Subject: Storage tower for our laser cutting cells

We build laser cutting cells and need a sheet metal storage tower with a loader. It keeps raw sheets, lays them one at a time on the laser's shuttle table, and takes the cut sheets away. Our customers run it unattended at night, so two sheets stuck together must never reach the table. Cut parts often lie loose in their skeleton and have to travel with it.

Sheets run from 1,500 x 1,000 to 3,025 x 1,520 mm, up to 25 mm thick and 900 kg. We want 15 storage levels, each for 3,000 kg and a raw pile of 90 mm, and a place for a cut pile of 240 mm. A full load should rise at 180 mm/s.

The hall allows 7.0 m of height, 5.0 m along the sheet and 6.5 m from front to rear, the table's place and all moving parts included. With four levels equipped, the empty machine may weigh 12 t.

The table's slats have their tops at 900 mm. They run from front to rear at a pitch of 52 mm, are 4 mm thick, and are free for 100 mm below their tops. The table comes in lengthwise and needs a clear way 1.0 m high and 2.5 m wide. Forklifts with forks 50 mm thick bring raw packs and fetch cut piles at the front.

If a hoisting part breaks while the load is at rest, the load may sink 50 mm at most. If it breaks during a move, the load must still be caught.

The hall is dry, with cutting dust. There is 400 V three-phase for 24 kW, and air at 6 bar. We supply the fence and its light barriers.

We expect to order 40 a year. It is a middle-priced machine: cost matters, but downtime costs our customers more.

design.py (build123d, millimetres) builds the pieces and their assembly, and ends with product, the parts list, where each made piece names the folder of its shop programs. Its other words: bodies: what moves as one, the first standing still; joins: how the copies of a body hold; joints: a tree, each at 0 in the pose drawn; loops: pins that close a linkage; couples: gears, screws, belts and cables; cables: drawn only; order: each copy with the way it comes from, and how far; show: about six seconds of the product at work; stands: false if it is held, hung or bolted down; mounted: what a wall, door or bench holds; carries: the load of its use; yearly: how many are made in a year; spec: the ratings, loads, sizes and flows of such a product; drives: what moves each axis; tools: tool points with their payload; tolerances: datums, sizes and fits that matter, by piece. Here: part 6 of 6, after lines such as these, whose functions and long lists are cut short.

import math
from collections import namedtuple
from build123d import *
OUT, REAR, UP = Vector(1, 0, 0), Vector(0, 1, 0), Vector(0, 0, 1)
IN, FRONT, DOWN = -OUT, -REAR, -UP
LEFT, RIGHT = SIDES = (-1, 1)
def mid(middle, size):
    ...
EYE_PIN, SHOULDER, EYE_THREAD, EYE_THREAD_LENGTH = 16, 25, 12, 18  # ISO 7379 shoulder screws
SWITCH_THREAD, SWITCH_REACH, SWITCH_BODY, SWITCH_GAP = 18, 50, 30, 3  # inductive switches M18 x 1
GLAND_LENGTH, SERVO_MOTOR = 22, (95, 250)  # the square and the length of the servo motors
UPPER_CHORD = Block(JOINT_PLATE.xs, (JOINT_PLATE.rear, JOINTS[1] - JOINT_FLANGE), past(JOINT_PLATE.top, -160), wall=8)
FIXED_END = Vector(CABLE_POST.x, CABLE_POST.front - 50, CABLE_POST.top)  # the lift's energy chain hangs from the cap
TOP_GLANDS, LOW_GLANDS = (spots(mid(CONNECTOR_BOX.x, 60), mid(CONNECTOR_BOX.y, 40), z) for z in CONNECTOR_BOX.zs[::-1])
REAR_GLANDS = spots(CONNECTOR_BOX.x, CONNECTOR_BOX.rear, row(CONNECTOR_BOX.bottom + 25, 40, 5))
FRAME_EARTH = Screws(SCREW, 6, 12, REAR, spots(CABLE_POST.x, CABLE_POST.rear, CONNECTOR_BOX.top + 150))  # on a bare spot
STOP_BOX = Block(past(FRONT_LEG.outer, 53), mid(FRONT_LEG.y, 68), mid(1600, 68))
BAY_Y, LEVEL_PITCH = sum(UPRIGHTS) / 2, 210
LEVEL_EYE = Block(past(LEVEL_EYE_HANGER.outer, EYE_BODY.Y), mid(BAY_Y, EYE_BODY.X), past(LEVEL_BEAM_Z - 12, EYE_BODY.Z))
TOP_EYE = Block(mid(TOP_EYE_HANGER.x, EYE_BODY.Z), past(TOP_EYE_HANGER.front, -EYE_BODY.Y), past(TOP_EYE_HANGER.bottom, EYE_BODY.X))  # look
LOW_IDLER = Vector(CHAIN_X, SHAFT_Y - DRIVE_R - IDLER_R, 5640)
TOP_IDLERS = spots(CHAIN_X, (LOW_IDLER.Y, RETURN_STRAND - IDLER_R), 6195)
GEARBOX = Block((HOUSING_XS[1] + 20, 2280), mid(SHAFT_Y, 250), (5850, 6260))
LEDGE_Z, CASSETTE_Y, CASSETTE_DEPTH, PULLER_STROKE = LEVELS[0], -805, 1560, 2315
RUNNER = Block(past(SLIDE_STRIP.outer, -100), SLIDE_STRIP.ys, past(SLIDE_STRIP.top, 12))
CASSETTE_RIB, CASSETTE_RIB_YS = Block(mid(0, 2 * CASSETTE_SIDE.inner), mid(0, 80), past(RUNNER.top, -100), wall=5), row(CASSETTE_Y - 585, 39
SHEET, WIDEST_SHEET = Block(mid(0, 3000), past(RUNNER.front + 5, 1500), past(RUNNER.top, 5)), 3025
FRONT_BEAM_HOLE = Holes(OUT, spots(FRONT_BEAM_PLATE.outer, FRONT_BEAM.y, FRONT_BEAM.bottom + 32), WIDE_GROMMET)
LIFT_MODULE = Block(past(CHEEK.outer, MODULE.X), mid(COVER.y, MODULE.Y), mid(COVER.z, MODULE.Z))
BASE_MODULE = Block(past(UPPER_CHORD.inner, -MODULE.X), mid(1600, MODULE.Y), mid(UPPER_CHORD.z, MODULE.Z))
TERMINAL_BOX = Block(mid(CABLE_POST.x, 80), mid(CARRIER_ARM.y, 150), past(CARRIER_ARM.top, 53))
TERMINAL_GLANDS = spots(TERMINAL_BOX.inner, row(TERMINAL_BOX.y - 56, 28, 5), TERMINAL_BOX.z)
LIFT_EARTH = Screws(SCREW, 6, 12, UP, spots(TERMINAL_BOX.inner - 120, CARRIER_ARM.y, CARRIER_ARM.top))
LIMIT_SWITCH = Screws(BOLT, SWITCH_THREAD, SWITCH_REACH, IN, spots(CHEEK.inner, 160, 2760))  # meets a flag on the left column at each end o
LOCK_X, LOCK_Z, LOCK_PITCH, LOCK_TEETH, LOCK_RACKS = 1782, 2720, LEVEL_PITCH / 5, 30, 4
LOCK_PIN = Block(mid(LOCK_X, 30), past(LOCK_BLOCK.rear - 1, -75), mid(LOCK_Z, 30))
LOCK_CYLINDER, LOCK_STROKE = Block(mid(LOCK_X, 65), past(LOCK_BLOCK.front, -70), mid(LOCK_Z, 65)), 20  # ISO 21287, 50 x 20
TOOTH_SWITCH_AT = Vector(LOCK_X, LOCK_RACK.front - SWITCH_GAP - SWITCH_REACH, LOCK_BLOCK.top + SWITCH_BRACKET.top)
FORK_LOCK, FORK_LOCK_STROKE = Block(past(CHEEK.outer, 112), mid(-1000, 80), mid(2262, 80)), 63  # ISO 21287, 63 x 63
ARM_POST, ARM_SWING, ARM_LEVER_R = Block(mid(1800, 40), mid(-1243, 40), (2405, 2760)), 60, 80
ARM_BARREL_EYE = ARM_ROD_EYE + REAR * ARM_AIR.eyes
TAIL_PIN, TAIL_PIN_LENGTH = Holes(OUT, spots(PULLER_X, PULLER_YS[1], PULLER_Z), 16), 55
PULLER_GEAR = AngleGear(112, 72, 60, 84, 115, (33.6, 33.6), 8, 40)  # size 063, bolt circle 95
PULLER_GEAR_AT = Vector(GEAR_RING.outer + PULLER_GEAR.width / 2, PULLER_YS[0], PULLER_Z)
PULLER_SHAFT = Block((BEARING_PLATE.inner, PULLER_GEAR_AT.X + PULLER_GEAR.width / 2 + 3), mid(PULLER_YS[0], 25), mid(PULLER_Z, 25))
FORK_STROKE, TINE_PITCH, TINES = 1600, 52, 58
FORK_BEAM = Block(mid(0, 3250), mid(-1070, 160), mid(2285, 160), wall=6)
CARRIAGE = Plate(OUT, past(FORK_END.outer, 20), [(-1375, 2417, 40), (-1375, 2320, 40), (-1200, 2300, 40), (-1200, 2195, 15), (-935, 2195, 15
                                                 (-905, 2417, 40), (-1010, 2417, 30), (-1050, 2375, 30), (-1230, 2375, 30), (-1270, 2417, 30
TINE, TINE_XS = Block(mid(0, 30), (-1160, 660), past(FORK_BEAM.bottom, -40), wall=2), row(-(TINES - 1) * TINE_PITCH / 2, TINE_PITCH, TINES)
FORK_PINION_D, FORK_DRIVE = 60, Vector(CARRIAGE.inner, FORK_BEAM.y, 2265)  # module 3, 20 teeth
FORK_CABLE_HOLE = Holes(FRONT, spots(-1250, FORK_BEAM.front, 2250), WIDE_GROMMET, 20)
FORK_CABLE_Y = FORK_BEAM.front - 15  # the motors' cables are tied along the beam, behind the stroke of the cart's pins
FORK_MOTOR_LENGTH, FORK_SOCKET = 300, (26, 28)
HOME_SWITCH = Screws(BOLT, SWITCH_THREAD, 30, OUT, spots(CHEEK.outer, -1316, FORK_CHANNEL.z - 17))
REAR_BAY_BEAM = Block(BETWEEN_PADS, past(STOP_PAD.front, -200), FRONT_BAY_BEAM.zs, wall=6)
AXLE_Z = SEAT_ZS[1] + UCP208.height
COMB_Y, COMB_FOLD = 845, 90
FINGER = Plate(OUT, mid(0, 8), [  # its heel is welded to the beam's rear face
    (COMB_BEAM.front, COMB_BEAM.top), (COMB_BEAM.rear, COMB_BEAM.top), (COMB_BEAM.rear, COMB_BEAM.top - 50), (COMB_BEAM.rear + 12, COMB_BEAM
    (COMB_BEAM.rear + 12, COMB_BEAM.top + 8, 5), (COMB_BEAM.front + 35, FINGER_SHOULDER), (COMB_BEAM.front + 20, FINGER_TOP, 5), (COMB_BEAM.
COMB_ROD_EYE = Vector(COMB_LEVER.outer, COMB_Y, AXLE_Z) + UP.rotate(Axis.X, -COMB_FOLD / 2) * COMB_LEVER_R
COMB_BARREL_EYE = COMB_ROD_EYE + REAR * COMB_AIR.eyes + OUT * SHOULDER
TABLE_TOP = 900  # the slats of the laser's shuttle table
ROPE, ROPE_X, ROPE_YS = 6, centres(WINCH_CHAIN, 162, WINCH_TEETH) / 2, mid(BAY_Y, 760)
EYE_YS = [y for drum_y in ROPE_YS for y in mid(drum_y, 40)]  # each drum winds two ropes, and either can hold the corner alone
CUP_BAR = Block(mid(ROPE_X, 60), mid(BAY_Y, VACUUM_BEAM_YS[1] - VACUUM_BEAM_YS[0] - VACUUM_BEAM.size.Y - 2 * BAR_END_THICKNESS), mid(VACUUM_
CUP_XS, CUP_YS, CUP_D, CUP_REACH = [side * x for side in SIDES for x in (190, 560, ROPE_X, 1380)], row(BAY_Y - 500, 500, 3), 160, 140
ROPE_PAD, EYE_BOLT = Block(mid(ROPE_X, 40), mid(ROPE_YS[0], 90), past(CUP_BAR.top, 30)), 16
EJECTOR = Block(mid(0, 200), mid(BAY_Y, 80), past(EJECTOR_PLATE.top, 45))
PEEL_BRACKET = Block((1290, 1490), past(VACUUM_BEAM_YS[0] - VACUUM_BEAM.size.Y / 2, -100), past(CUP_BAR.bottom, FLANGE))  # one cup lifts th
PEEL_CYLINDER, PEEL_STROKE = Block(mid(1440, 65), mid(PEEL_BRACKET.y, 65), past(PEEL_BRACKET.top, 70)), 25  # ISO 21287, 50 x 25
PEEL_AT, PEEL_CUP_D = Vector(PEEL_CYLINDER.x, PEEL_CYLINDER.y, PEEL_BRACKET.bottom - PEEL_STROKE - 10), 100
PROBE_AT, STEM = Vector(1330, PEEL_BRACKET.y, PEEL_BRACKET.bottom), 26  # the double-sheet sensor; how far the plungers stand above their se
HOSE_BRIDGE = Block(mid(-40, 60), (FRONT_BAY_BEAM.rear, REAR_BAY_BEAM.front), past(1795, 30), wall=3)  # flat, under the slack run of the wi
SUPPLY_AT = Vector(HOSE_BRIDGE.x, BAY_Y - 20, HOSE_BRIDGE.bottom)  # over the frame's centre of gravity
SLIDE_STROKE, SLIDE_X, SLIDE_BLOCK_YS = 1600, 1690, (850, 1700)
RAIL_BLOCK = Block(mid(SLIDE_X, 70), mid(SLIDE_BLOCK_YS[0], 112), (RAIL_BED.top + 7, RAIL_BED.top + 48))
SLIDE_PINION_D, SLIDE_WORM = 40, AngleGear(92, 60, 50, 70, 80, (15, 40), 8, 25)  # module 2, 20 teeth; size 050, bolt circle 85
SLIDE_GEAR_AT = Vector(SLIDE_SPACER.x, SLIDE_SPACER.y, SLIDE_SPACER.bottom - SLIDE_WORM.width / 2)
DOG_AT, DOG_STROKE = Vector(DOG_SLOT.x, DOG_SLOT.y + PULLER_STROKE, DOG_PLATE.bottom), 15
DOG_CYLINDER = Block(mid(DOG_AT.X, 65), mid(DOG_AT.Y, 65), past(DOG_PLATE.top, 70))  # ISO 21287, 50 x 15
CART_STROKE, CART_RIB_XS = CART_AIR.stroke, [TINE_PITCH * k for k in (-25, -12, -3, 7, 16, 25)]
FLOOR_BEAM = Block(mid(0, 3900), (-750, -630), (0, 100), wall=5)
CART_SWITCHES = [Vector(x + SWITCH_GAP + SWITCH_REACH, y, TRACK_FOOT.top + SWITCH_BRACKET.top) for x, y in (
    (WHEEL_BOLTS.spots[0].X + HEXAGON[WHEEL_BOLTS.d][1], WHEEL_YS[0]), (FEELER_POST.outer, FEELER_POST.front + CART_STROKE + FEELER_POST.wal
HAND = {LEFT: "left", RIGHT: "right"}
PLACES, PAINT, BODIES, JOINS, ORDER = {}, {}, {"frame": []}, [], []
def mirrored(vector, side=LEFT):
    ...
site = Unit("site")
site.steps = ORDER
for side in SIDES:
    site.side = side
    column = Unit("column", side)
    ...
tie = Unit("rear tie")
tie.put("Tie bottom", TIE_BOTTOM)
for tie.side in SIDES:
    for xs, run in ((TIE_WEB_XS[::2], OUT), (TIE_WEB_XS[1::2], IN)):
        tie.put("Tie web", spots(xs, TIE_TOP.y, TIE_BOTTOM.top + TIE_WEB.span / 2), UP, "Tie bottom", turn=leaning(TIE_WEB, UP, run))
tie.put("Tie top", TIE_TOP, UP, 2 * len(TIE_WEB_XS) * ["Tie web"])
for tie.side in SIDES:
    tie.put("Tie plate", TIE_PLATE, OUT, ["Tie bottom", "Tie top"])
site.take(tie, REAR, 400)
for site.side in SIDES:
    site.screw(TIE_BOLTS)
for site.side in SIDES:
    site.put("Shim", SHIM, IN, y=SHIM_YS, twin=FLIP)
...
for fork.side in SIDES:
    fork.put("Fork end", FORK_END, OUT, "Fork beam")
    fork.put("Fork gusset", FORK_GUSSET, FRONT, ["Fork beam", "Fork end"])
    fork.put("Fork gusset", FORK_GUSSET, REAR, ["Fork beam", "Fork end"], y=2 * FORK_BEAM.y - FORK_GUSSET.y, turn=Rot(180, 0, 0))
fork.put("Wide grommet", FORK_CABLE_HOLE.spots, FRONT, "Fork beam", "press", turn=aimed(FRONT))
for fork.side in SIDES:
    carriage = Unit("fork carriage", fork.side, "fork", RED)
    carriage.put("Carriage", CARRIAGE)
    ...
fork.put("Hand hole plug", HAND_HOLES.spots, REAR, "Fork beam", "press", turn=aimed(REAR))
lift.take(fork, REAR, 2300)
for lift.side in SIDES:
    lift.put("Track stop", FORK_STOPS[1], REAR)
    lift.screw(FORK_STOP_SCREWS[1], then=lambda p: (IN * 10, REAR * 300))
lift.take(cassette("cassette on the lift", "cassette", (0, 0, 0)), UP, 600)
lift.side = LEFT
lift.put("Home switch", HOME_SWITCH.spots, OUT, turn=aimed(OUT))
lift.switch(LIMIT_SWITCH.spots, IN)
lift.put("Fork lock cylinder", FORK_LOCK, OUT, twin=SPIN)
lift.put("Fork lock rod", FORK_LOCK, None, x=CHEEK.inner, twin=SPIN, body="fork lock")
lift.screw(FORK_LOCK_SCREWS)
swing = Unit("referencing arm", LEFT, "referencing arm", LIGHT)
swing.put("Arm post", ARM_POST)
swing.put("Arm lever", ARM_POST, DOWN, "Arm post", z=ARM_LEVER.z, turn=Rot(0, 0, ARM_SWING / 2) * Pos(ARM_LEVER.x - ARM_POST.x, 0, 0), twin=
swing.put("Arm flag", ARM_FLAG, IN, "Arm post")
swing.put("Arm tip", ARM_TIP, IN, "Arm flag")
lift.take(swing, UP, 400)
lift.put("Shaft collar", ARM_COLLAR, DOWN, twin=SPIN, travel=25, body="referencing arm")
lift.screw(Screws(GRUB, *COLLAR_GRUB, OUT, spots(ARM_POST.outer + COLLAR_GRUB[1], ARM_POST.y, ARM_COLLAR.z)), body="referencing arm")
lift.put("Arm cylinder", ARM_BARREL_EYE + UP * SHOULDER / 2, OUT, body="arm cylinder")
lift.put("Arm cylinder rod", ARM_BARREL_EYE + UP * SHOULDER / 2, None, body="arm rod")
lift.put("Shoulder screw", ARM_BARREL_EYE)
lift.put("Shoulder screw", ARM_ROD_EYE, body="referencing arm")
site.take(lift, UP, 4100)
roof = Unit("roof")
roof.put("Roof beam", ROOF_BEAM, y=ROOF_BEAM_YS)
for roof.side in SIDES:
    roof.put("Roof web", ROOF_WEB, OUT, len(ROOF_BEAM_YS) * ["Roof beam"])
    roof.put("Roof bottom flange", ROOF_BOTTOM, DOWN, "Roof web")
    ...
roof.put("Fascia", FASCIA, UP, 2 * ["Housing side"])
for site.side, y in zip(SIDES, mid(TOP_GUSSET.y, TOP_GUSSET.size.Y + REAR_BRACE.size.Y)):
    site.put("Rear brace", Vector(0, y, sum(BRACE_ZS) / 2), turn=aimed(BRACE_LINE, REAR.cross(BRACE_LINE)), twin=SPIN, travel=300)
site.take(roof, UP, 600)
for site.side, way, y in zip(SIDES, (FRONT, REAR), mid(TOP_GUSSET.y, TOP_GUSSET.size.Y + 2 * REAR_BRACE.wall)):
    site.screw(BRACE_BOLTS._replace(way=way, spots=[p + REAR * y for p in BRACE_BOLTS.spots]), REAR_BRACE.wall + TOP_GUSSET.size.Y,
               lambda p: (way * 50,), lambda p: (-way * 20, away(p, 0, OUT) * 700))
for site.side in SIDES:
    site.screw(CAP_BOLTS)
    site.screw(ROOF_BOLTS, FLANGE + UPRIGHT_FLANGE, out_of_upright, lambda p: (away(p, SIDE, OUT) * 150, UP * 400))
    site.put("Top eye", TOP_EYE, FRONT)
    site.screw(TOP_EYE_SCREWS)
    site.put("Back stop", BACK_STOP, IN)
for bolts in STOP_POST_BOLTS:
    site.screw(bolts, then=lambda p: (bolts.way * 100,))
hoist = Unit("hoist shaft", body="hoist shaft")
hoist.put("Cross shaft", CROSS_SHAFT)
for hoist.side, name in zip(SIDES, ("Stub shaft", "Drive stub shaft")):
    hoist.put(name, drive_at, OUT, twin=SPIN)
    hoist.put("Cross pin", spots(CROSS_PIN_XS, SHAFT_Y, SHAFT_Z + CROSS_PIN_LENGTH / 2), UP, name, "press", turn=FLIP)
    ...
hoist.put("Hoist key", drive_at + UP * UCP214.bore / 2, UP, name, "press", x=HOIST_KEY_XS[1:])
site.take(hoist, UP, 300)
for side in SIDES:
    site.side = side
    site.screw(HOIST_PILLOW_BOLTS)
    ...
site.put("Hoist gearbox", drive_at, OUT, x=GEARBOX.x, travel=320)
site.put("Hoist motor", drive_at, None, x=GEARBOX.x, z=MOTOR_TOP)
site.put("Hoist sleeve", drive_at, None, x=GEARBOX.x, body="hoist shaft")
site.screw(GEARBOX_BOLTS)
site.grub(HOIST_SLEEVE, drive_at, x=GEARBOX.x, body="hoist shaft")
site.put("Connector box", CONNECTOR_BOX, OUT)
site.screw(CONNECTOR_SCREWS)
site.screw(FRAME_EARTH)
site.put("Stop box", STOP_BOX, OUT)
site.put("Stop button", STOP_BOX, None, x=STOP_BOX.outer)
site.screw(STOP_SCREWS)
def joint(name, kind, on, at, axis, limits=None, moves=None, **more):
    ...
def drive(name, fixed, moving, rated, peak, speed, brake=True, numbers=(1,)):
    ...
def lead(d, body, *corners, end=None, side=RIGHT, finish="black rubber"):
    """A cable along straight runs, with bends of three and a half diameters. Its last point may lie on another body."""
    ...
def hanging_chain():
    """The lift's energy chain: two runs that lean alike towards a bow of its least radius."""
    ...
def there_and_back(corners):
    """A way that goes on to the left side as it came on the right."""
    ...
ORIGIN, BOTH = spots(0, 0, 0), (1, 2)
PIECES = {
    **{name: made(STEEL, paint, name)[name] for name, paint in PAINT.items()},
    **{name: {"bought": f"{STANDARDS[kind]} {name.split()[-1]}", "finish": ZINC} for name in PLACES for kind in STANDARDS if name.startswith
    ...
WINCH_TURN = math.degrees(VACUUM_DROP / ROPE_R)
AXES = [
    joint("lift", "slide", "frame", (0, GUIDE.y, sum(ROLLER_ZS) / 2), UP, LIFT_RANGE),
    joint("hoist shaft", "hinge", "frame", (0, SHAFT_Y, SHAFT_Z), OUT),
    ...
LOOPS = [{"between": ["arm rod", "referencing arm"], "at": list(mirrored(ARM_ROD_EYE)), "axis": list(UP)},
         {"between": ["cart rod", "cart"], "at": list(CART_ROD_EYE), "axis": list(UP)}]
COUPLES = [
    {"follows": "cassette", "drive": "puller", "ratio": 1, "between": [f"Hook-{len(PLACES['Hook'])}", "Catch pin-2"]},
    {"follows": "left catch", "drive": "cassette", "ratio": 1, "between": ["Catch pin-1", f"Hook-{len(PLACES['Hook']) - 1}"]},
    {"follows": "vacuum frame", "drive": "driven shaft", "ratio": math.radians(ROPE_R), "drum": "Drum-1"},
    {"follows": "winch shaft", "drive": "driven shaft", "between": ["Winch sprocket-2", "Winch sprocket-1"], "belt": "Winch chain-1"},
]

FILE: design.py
for k, (side, hand) in enumerate(HAND.items(), 1):
    AXES += [joint(f"{hand} {name}", kind, on, mirrored(at, side), axis, *limits) for name, kind, on, at, axis, *limits in (
        ("low idler", "hinge", "frame", LOW_IDLER, OUT), ("front idler", "hinge", "frame", TOP_IDLERS[0], OUT), ("rear idler", "hinge", "frame", TOP_IDLERS[1], OUT),
        ("lock pin", "slide", "lift", LOCK_PIN.at, REAR, (0, LOCK_STROKE)), ("puller shaft", "hinge", "lift", PULLER_SHAFT.at, OUT),
        ("tail sprocket", "hinge", "lift", TAIL_PIN.spots[0], OUT), ("fork pinion", "hinge", "fork", FORK_DRIVE, OUT), ("slide pinion", "hinge", "frame", SLIDE_GEAR_AT, UP),
        ("slide", "slide", "frame", RAIL_BLOCK.at, REAR, (0, SLIDE_STROKE)), ("dog pin", "slide", f"{hand} slide", DOG_AT, DOWN, (0, DOG_STROKE)),
        ("comb cylinder", "hinge", "frame", COMB_BARREL_EYE, OUT),
        ("comb rod", "slide", f"{hand} comb cylinder", COMB_BARREL_EYE + IN * SHOULDER / 2, FRONT))]
    LOOPS.append({"between": [f"{hand} comb rod", "comb"], "at": list(mirrored(COMB_ROD_EYE, side)), "axis": list(OUT)})
    # A solid link and its two pins close each chain, and run with it.
    anchor, catch = ([f"{link}-{k}", f"{pin}-{2 * k - 1}", f"{pin}-{2 * k}"] for link, pin in (("Anchor link", "Anchor pin"), ("Catch link", "Catch link pin")))
    COUPLES += [{"follows": "hoist shaft", "drive": "lift", "between": [copy, f"Drive sprocket-{k}"], "belt": f"Hoist chain-{k}"} for copy in anchor]
    COUPLES += [{"follows": f"{hand} puller shaft", "drive": "left catch" if side == LEFT else "puller", "between": [copy, f"Puller sprocket-{k}"],
                 "belt": f"Puller chain-{k}"} for copy in catch]
    COUPLES += [{"follows": f"{hand} {name} idler", "drive": "hoist shaft", "between": [f"Idler sprocket-{3 * k - 2 + n}", f"Drive sprocket-{k}"],
                 "belt": f"Hoist chain-{k}", "crossed": True} for n, name in enumerate(("low", "front", "rear"))]
    COUPLES += [
        {"follows": f"{hand} tail sprocket", "drive": f"{hand} puller shaft", "between": [f"Tail sprocket-{k}", f"Puller sprocket-{k}"], "belt": f"Puller chain-{k}"},
        {"follows": f"{hand} fork pinion", "drive": "fork", "ratio": math.degrees(2 / FORK_PINION_D), "between": [f"Fork pinion-{k}", f"Fork rack-{k}"], "unit": True},
        {"follows": f"{hand} slide pinion", "drive": f"{hand} slide", "ratio": -side * math.degrees(2 / SLIDE_PINION_D), "between": [f"Slide pinion-{k}", f"Slide rack-{k}"], "unit": True}]

# The control cabinet, the fence, its gate switches and the light barriers stand apart and are left out. Nobody is inside the fence while the machine runs.
# Supply, from the cabinet (isolator, 50 A fuses, a breaker for each inverter) to the connector box: 400 V three-phase and earth, 24 kW and 34.6 A at most;
# 24 V DC, 10 A, fused, for brakes, valves, sensors and fieldbus; air at 6 bar. The stop button, the gate switches and the light barriers open both channels of the safety
# controller, which removes the inverters' torque and drops the brakes; the fall locks and the slide's pins are vented and spring in, and check valves hold comb and vacuum.
# It does the same if a tooth switch and the hoist's encoder differ by a tooth (a broken or slack chain, overspeed), or a top eye's beam is cut while the lift moves.
# The controller adds up the pile of cut sheets and strips 30 above it, but keeps the tines' tops 15 or more under the fingers' tips; the level eyes report the pile full.
# The winch stops when the sheet sensor meets a sheet.
# The pulling levels are taught 4 above the rails; for the fifteenth, the lift's range and its upper limit flag must first go 4 up.
# The lift goes below the level at which it serves the cassette slide only while the table is out.
#   hoist motor, 29 A, 45 A peak: 15 kW inverter with braking resistor, 4 x 6 mm2; its brake and two encoders: a second cable
#   puller servos, 3.6 A, 6 A peak each: two servo drives in step, one hybrid cable each (4 x 1.5 mm2, brake, encoder), through the energy chain
#   fork servos, 2 A, 5 A peak each: two servo drives in step, hybrid cables through both energy chains and the fork beam
#   slide servos, 2.5 A, 6 A peak each: two servo drives in step, hybrid cables along the right truss and over the rear beam
#   winch motor, 4.8 A, 9 A peak: 3 kW inverter, hybrid cable over the rear beam
#   valve modules, two on the lift and two in the base, and the ejector: 24 V, fieldbus and air in one sleeve
#   cylinders: hoses from the nearest module, coiled ones to the slide's pins; the peel cylinder's from the ejector, the cart's from a valve in the cabinet
#   light sensors and inductive switches: 24 V inputs of the nearest module; those at the cart go to the connector box, the sheet sensor to the ejector
#   earth: each motor through its cable; frame and lift by a wire to a screw of their own
POWER, SLEEVE, SERVO, SLIM, VACUUM, HOSE, SIGNAL, EARTH = 18, 16, 12, 10, 8, 6, 4, "yellow plastic"
TRUSS_X, BEHIND_CUPS, CUP_PORT_Z = UPPER_CHORD.outer + 10, REAR_BAY_BEAM.front - 10, CUP_BAR.top + STEM - VACUUM / 2 - 2
BOX_TOP, BOX_REAR, BOX_LOW, TERMINALS = ([p + way * GLAND_LENGTH for p in points] for points, way in (
    (TOP_GLANDS, UP), (REAR_GLANDS, REAR), (LOW_GLANDS, DOWN), (TERMINAL_GLANDS, IN)))
SOCKET_OUT, SOCKET_BACK = SERVO_MOTOR[0] / 2 + 28, SERVO_MOTOR[1] - 45
SLIDE_SOCKET = SLIDE_GEAR_AT + Vector(SOCKET_OUT - SLIDE_WORM.offset, -SLIDE_WORM.length - SOCKET_BACK, -19)
PULLER_SOCKET = PULLER_GEAR_AT + Vector(19, SOCKET_OUT - PULLER_GEAR.offset, -PULLER_GEAR.length - SOCKET_BACK)
MOTOR_SOCKET, IN_BEAM, LIMIT_AT = Vector(GEARBOX.x, -370, 5514), FRONT_BEAM_HOLE.spots[0], LIMIT_SWITCH.spots[0] + IN * (SWITCH_BODY + 26)


def along(point, **changes):
    """The point with some of its coordinates changed."""
    return Vector(*(changes.get(axis, value) for axis, value in zip("xyz", point)))


def to_truss(gland, z):
    return gland, along(gland, y=260), (TRUSS_X, 400, z)


def to_floor_beam(gland, x, y):
    return gland, along(gland, z=30), (x, -60, 30), (x, y, 30), (FLOOR_BEAM.outer - 50, y, 50)


CABLES = [
    # The vacuum frame hangs plumb on four pairs of wire ropes, with its supply between them.
    *[lead(ROPE, "frame", (x, y, AXLE_Z), (x, y, ROPE_PAD.top + 55), end="vacuum frame", finish="steel") for x in mid(0, 2 * ROPE_X) for y in EYE_YS],
    lead(SLEEVE, "frame", SUPPLY_AT, along(SUPPLY_AT, z=EJECTOR.top), end="vacuum frame"),
    # Energy chains: from the post to the lift, and from the lift to the fork
    hanging_chain(),  # a hanging type without camber, R250, 3550 long; its links, its two pivoting end brackets and the travel of its bow aren't drawn
    lead(20, "lift", (-1702, -270, 2102), (-1680, -1400, 2102), (-CARRIAGE.x, -1400, 2245), (-CARRIAGE.x, -1200, 2245), end="fork"),
    # On the tower
    lead(20, "frame", BOX_TOP[3], along(BOX_TOP[3], y=10, z=3200), along(FIXED_END, z=3200), FIXED_END),
    *[lead(d, "frame", gland, along(gland, z=1700), (2020, y, 1900), (2020, y, 5950), along(MOTOR_SOCKET + OUT * dx, z=5950), MOTOR_SOCKET + OUT * dx)
      for d, gland, y, dx in ((POWER, BOX_TOP[0], 40, 25), (SLIM, BOX_TOP[1], 65, -25))],
    lead(HOSE, "frame", BOX_TOP[2], along(BOX_TOP[2], z=1580), FRAME_EARTH.spots[0] + Vector(0, 3, -40), FRAME_EARTH.spots[0] + Vector(0, 3, -5), finish=EARTH),
    lead(HOSE, "frame", BOX_REAR[4], along(BOX_REAR[4], y=80), along(STOP_BOX.at, z=BOX_REAR[4].Z), along(STOP_BOX.at, z=STOP_BOX.bottom)),
    lead(SERVO, "frame", *to_truss(BOX_REAR[0], 1230), (TRUSS_X, SLIDE_SOCKET.Y, 1230), along(SLIDE_SOCKET, x=TRUSS_X), SLIDE_SOCKET),
    lead(SERVO, "frame", *to_truss(BOX_REAR[3], 1800), *there_and_back([(TRUSS_X, 2270, 1800), (TRUSS_X, 2270, 1910), (1700, 2270, 1910), (1500, 2255, 1885)]), (-TRUSS_X, 2270, SLIDE_SOCKET.Z),
         along(SLIDE_SOCKET, x=-TRUSS_X), mirrored(SLIDE_SOCKET)),
    lead(SERVO, "frame", *to_truss(BOX_REAR[2], 1780), (TRUSS_X, 2285, 1780), (TRUSS_X, 2285, 1900), (1700, 2285, 1900), (1500, 2270, 1885), (-1296, 2270, 1885), (-1296, 2345, 1925)),
    lead(SLEEVE, "frame", *to_truss(BOX_REAR[1], 1290), (TRUSS_X, BASE_MODULE.y, 1290), (TRUSS_X, BASE_MODULE.y, 1690),
         along(BASE_MODULE.at, z=1690), along(BASE_MODULE.at, z=BASE_MODULE.bottom)),
    lead(SLEEVE, "frame", *there_and_back([(BASE_MODULE.x, BASE_MODULE.rear, 1778), (BASE_MODULE.x, 1950, 1778), (1600, BEHIND_CUPS, 1778)])),
    lead(SLEEVE, "frame", *[(x, y, HOSE_BRIDGE.z) for x, y in (
        (BASE_MODULE.x, BASE_MODULE.rear), (BASE_MODULE.x, 1950), (1600, BEHIND_CUPS), (150, BEHIND_CUPS), (150, SUPPLY_AT.Y), (HOSE_BRIDGE.outer, SUPPLY_AT.Y))]),
    lead(HOSE, "frame", *to_floor_beam(BOX_LOW[3], 2160, FLOOR_BEAM.y), (300, FLOOR_BEAM.y, 50), (300, -860, 50), (137, -860, 60), end="cart cylinder"),
    # On the lift
    lead(SERVO, "lift", TERMINALS[1], along(TERMINALS[1], x=1820), (1820, -1590, TERMINAL_BOX.z), along(PULLER_SOCKET, y=-1590), PULLER_SOCKET),
    lead(SERVO, "lift", TERMINALS[0], along(TERMINALS[0], x=1850), (1850, IN_BEAM.Y - 9, TERMINAL_BOX.z), (1850, IN_BEAM.Y - 9, IN_BEAM.Z), (-1765, IN_BEAM.Y - 9, IN_BEAM.Z),
         (-1765, IN_BEAM.Y - 9, PULLER_SOCKET.Z), mirrored(along(PULLER_SOCKET, y=-1620)), mirrored(PULLER_SOCKET)),
    lead(HOSE, "lift", TERMINALS[2], TERMINALS[2] + IN * 25, LIFT_EARTH.spots[0] + Vector(35, 0, 3), LIFT_EARTH.spots[0] + Vector(5, 0, 3), finish=EARTH),
    lead(SLEEVE, "lift", TERMINALS[3], along(TERMINALS[3], x=1830), (1830, -560, TERMINAL_BOX.z), along(LIFT_MODULE.at, y=-560), along(LIFT_MODULE.at, y=LIFT_MODULE.rear)),
    lead(SLEEVE, "lift", *there_and_back([(LIFT_MODULE.x, LIFT_MODULE.front, 2470), (LIFT_MODULE.x, -1440, 2470), (1780, IN_BEAM.Y + 8, 2360), (1780, IN_BEAM.Y + 8, IN_BEAM.Z)])),
    lead(20, "lift", TERMINALS[4], along(TERMINALS[4], x=1900), along(TERMINALS[4], x=1900, z=2100), along(TERMINALS[4], x=1685, z=2100), (1685, 385, 2030), (-1685, 385, 2030),
         (-1685, -100, 2102), (-1702, -270, 2102)),
    *[lead(SLIM, "fork", (-CARRIAGE.x, -1205, z), (-1600, -1205, z), (-1450, FORK_CABLE_Y, z), (-1250, FORK_CABLE_Y, z), (-1250, FORK_BEAM.y, z),
           (side * (FORK_DRIVE.X - FORK_MOTOR_LENGTH - FORK_SOCKET[1]), FORK_BEAM.y, z))
      for side, z in zip(SIDES, mid(FORK_CABLE_HOLE.spots[0].Z, SLIM))],
    lead(HOSE, "lift", (1770, LIFT_MODULE.rear, 2470), (1770, -610, 2470), (ARM_BARREL_EYE.X, -610, 2520), (ARM_BARREL_EYE.X, -940, 2520), (ARM_BARREL_EYE.X, -940, 2572),
         end="arm cylinder", side=LEFT),
    lead(HOSE, "lift", (1770, LIFT_MODULE.rear, 2420), (1770, -610, 2420), (1820, -610, 2345), (1820, FORK_LOCK.y, 2345), (1820, FORK_LOCK.y, FORK_LOCK.top), side=LEFT),
    lead(SIGNAL, "lift", (1750, LIFT_MODULE.front, 2410), (1750, -1185, 2410), (1775, -1185, 2355), HOME_SWITCH.spots[0] + OUT * 43, HOME_SWITCH.spots[0] + OUT * 3, side=LEFT),
    lead(SIGNAL, "lift", (1738, LIFT_MODULE.rear, 2450), (1738, -620, 2450), (1738, -620, 2600), (1738, -745, 2680), (1738, -745, 2750), (1707, -745, 2750), along(LIMIT_AT, x=1707, y=40),
         LIMIT_AT + Vector(-20, -50, 0), LIMIT_AT + IN * 20, LIMIT_AT, side=LEFT),
    # On the vacuum frame: the peel cylinder, its cup, and the sheet sensor
    lead(HOSE, "vacuum frame", (30, EJECTOR.front, 1690), (30, 1320, 1690), (30, 1220, 1728), (30, 950, 1728), (PEEL_AT.X - 70, 950, 1728), (PEEL_AT.X - 70, 860, 1728),
         (PEEL_AT.X - 70, PEEL_AT.Y, 1700), (PEEL_CYLINDER.inner, PEEL_AT.Y, 1700), side=LEFT),
    lead(SIGNAL, "vacuum frame", (15, EJECTOR.front, 1690), (15, 1320, 1690), (15, 1220, 1728), (15, 940, 1728), (PROBE_AT.X, 940, 1728), along(PROBE_AT, z=1728),
         along(PROBE_AT, z=PEEL_BRACKET.top + STEM), side=LEFT),
    lead(VACUUM, "vacuum frame", (CUP_XS[-1] + 8, CUP_YS[0], CUP_PORT_Z), (PEEL_AT.X, CUP_YS[0], CUP_PORT_Z), (PEEL_AT.X, CUP_YS[0], 1580),
         (PEEL_AT.X, PEEL_AT.Y + 14, 1580), end="peel cup", side=LEFT),
]
for side, hand in HAND.items():
    # Each row of cups is a chain of hoses from the ejector.
    cup_xs = [x for x in CUP_XS if x > 0]
    CABLES += [lead(VACUUM, "vacuum frame", (a + 8, y, CUP_PORT_Z), (b - 8, y, CUP_PORT_Z), side=side) for a, b in zip(cup_xs, cup_xs[1:]) for y in CUP_YS]
    CABLES += [lead(VACUUM, "vacuum frame", (75, face, 1690), (75, (face + y) / 2, 1690), (75, y, CUP_PORT_Z), (cup_xs[0] - 8, y, CUP_PORT_Z), side=side)
               for face, y in zip(EJECTOR.ys, CUP_YS[::2])]
    CABLES += [
        lead(VACUUM, "vacuum frame", (EJECTOR.outer, BAY_Y, 1690), (120, BAY_Y, 1690), (155, BAY_Y, CUP_PORT_Z), (cup_xs[0] - 8, BAY_Y, CUP_PORT_Z), side=side),
        lead(HOSE, "lift", (1745, LIFT_MODULE.rear, 2480), (1745, -560, 2480), (LOCK_X, -560, LOCK_Z), (LOCK_X, LOCK_CYLINDER.front, LOCK_Z), side=side),
        lead(SIGNAL, "lift", (1760, LIFT_MODULE.rear, 2485), (1760, -580, 2485), along(TOOTH_SWITCH_AT, y=-580), TOOTH_SWITCH_AT + FRONT * (SWITCH_BODY + 26), side=side),
        lead(HOSE, "frame", (1755, 1730, BASE_MODULE.bottom), (1755, 1730, 1720), along(DOG_AT, z=1720), along(DOG_AT, z=DOG_CYLINDER.top), end=f"{hand} slide", side=side),
        lead(HOSE, "frame", (1760, BASE_MODULE.front, 1830), (1760, 1390, 1830), (1760, 1390, 1915), (1760, 1240, 1915), (1712, 1240, 1915), (1712, 1240, 1964),
             end=f"{hand} comb cylinder", side=side),
        lead(SIGNAL, "frame", (1775, 1480, BASE_MODULE.top), (1775, 1480, 1900), (1966, 1480, 1900), (1966, 752, 1900), (1966, 752, TOP_EYE.z), (1800, 752, TOP_EYE.z),
             along(TOP_EYE.at, x=1770), along(TOP_EYE.at, x=TOP_EYE.outer), side=side),
        lead(SIGNAL, "frame", (1775, BAY_Y, BASE_MODULE.top), (1775, BAY_Y, 1905), along(LEVEL_EYE.at, z=1940), along(LEVEL_EYE.at, z=LEVEL_EYE.bottom), side=side),
        lead(SIGNAL, "frame", *to_floor_beam(BOX_LOW[side == RIGHT], 2145 + 4 * side, FLOOR_BEAM.y + 20), (side * 1440, FLOOR_BEAM.y + 20, 50), (side * 1440, -800, 50),
             (side * 1490, -900, 50), mirrored(along(CART_SWITCHES[0], x=1490), side), mirrored(CART_SWITCHES[0] + OUT * (SWITCH_BODY + 26), side)),
        lead(SIGNAL, "frame", (FLOOR_BEAM.outer, FLOOR_BEAM.rear - 8, 50), (2050, FLOOR_BEAM.rear - 8, 50), along(CART_SWITCHES[1], x=2050), CART_SWITCHES[1] + OUT * (SWITCH_BODY + 26), side=side)]

product = {
    "name": "Sheet metal storage tower with loader",
    "yearly": 40,
    "pieces": PIECES,

    "bodies": BODIES,
    "joins": JOINS,
    "joints": AXES,
    "loops": LOOPS,
    "couples": COUPLES,
    "cables": CABLES,
    "drives": [
        *drive("lift", "Hoist gearbox", "Hoist sleeve", 67000, 100000, 180),
        *drive("puller", "Puller gearbox", "Puller sleeve", 5600, 6500, 238, numbers=BOTH),
        *drive("fork", "Fork gearmotor", "Fork output", 3000, 5000, 236, numbers=BOTH),
        *drive("driven shaft", "Winch gearbox", "Winch sleeve", 945, 1500, 85),
        *drive("left slide", "Slide gearbox", "Slide output", 3600, 5000, 209),
        *drive("right slide", "Slide gearbox", "Slide output", 3600, 5000, 209, numbers=(2,)),
        *drive("comb", "Comb cylinder", "Comb cylinder rod", 2 * 105, 2 * 116, 60, False),  # both cylinders together, listed under the left one
        *drive("peel cup", "Peel cylinder", "Peel rod", 990, 1170, 100, False),
        *drive("cart", "Cart cylinder", "Cart cylinder rod", 1680, 1870, 100, False),
        *drive("referencing arm", "Arm cylinder", "Arm cylinder rod", 68, 81, 60, False),
        *drive("fork lock", "Fork lock cylinder", "Fork lock rod", 1680, 1870, 100, False),
        # The spring's force is the rated one, the air's the peak.
        *drive("left lock pin", "Lock cylinder", "Lock rod", 60, 930, 300, False),
        *drive("right lock pin", "Lock cylinder", "Lock rod", 60, 930, 300, False, (2,)),
        *drive("left dog pin", "Dog cylinder", "Dog rod", 60, 930, 100, False),
        *drive("right dog pin", "Dog cylinder", "Dog rod", 60, 930, 100, False, (2,)),
    ],
    "tools": [
        {"on": f"Cassette rib-{len(PLACES['Cassette rib']) - 1}", "at": [0, SHEET.y, RUNNER.top], "payload_kg": 3000},
        {"on": f"Tine-{TINES // 2}", "at": [0, TINE.rear - SHEET.size.Y / 2, TINE.top], "payload_kg": 900},
        {"on": "Vacuum beam-1", "at": [0, BAY_Y, CUP_BAR.bottom - CUP_REACH], "payload_kg": 900},
    ],
    "carries": [
        {"on": [f"Cassette rib-{len(PLACES['Cassette rib']) - k}" for k in range(len(CASSETTE_RIB_YS))], "newtons": 29400},
        {"on": [f"Cart pin-{k + 1}" for k in range(len(PLACES["Cart pin"]))], "newtons": 29400},
    ],
    "tolerances": {"together": [["Carriage", "Fork end"]]},
    "order": ORDER,
    "show": [
        # A cassette goes into the rack and comes out again, while the slide clears the way and the vacuum frame goes down to the laser's table.
        {"move": {"lift": 5 * LEVEL_PITCH, "referencing arm": ARM_SWING, "left slide": SLIDE_STROKE, "right slide": SLIDE_STROKE, "peel cup": PEEL_STROKE,
                  "left dog pin": DOG_STROKE, "right dog pin": DOG_STROKE}, "seconds": 0.7},
        {"move": {"left lock pin": LOCK_STROKE, "right lock pin": LOCK_STROKE}, "seconds": 0.1},
        {"move": {"puller": PULLER_STROKE, "driven shaft": WINCH_TURN, "comb": COMB_FOLD, "cart": CART_STROKE, "peel cup": 0}, "seconds": 1},
        {"move": {"puller": 0, "driven shaft": 0, "comb": 0, "cart": 0, "left lock pin": 0, "right lock pin": 0}, "seconds": 1},
        # The fork goes between the table's slats, lifts the cut sheet and takes it out.
        {"move": {"lift": TABLE_TOP - 20 - TINE.top, "left slide": 0, "right slide": 0, "referencing arm": 0}, "seconds": 0.9},
        {"move": {"fork": FORK_STROKE}, "seconds": 0.5},
        {"move": {"lift": TABLE_TOP + 120 - TINE.top}, "seconds": 0.2},
        {"move": {"fork": 0}, "seconds": 0.5},
        # It carries the sheet over the comb, sinks between the fingers, and strips it onto the unloading cassette.
        {"move": {"lift": FINGER.top + 15 - TINE.top}, "seconds": 0.6},
        {"move": {"fork": FORK_STROKE}, "seconds": 0.5},
        {"move": {"lift": 0}, "seconds": 0.2},
        {"move": {"fork": 0}, "seconds": 0.5},
    ],
    "stands": False,
    "mounted": [f"{name}-{k + 1}" for name in ("Front foot", "Rear foot", "Floor foot", "Track foot") for k in range(len(PLACES[name]))],
    # The mass is an estimate: 14 t with sixteen cassettes, less the twelve that aren't in the tower.
    "spec": {"grams": 9800000, "volts": 400, "watts": 24000},
}
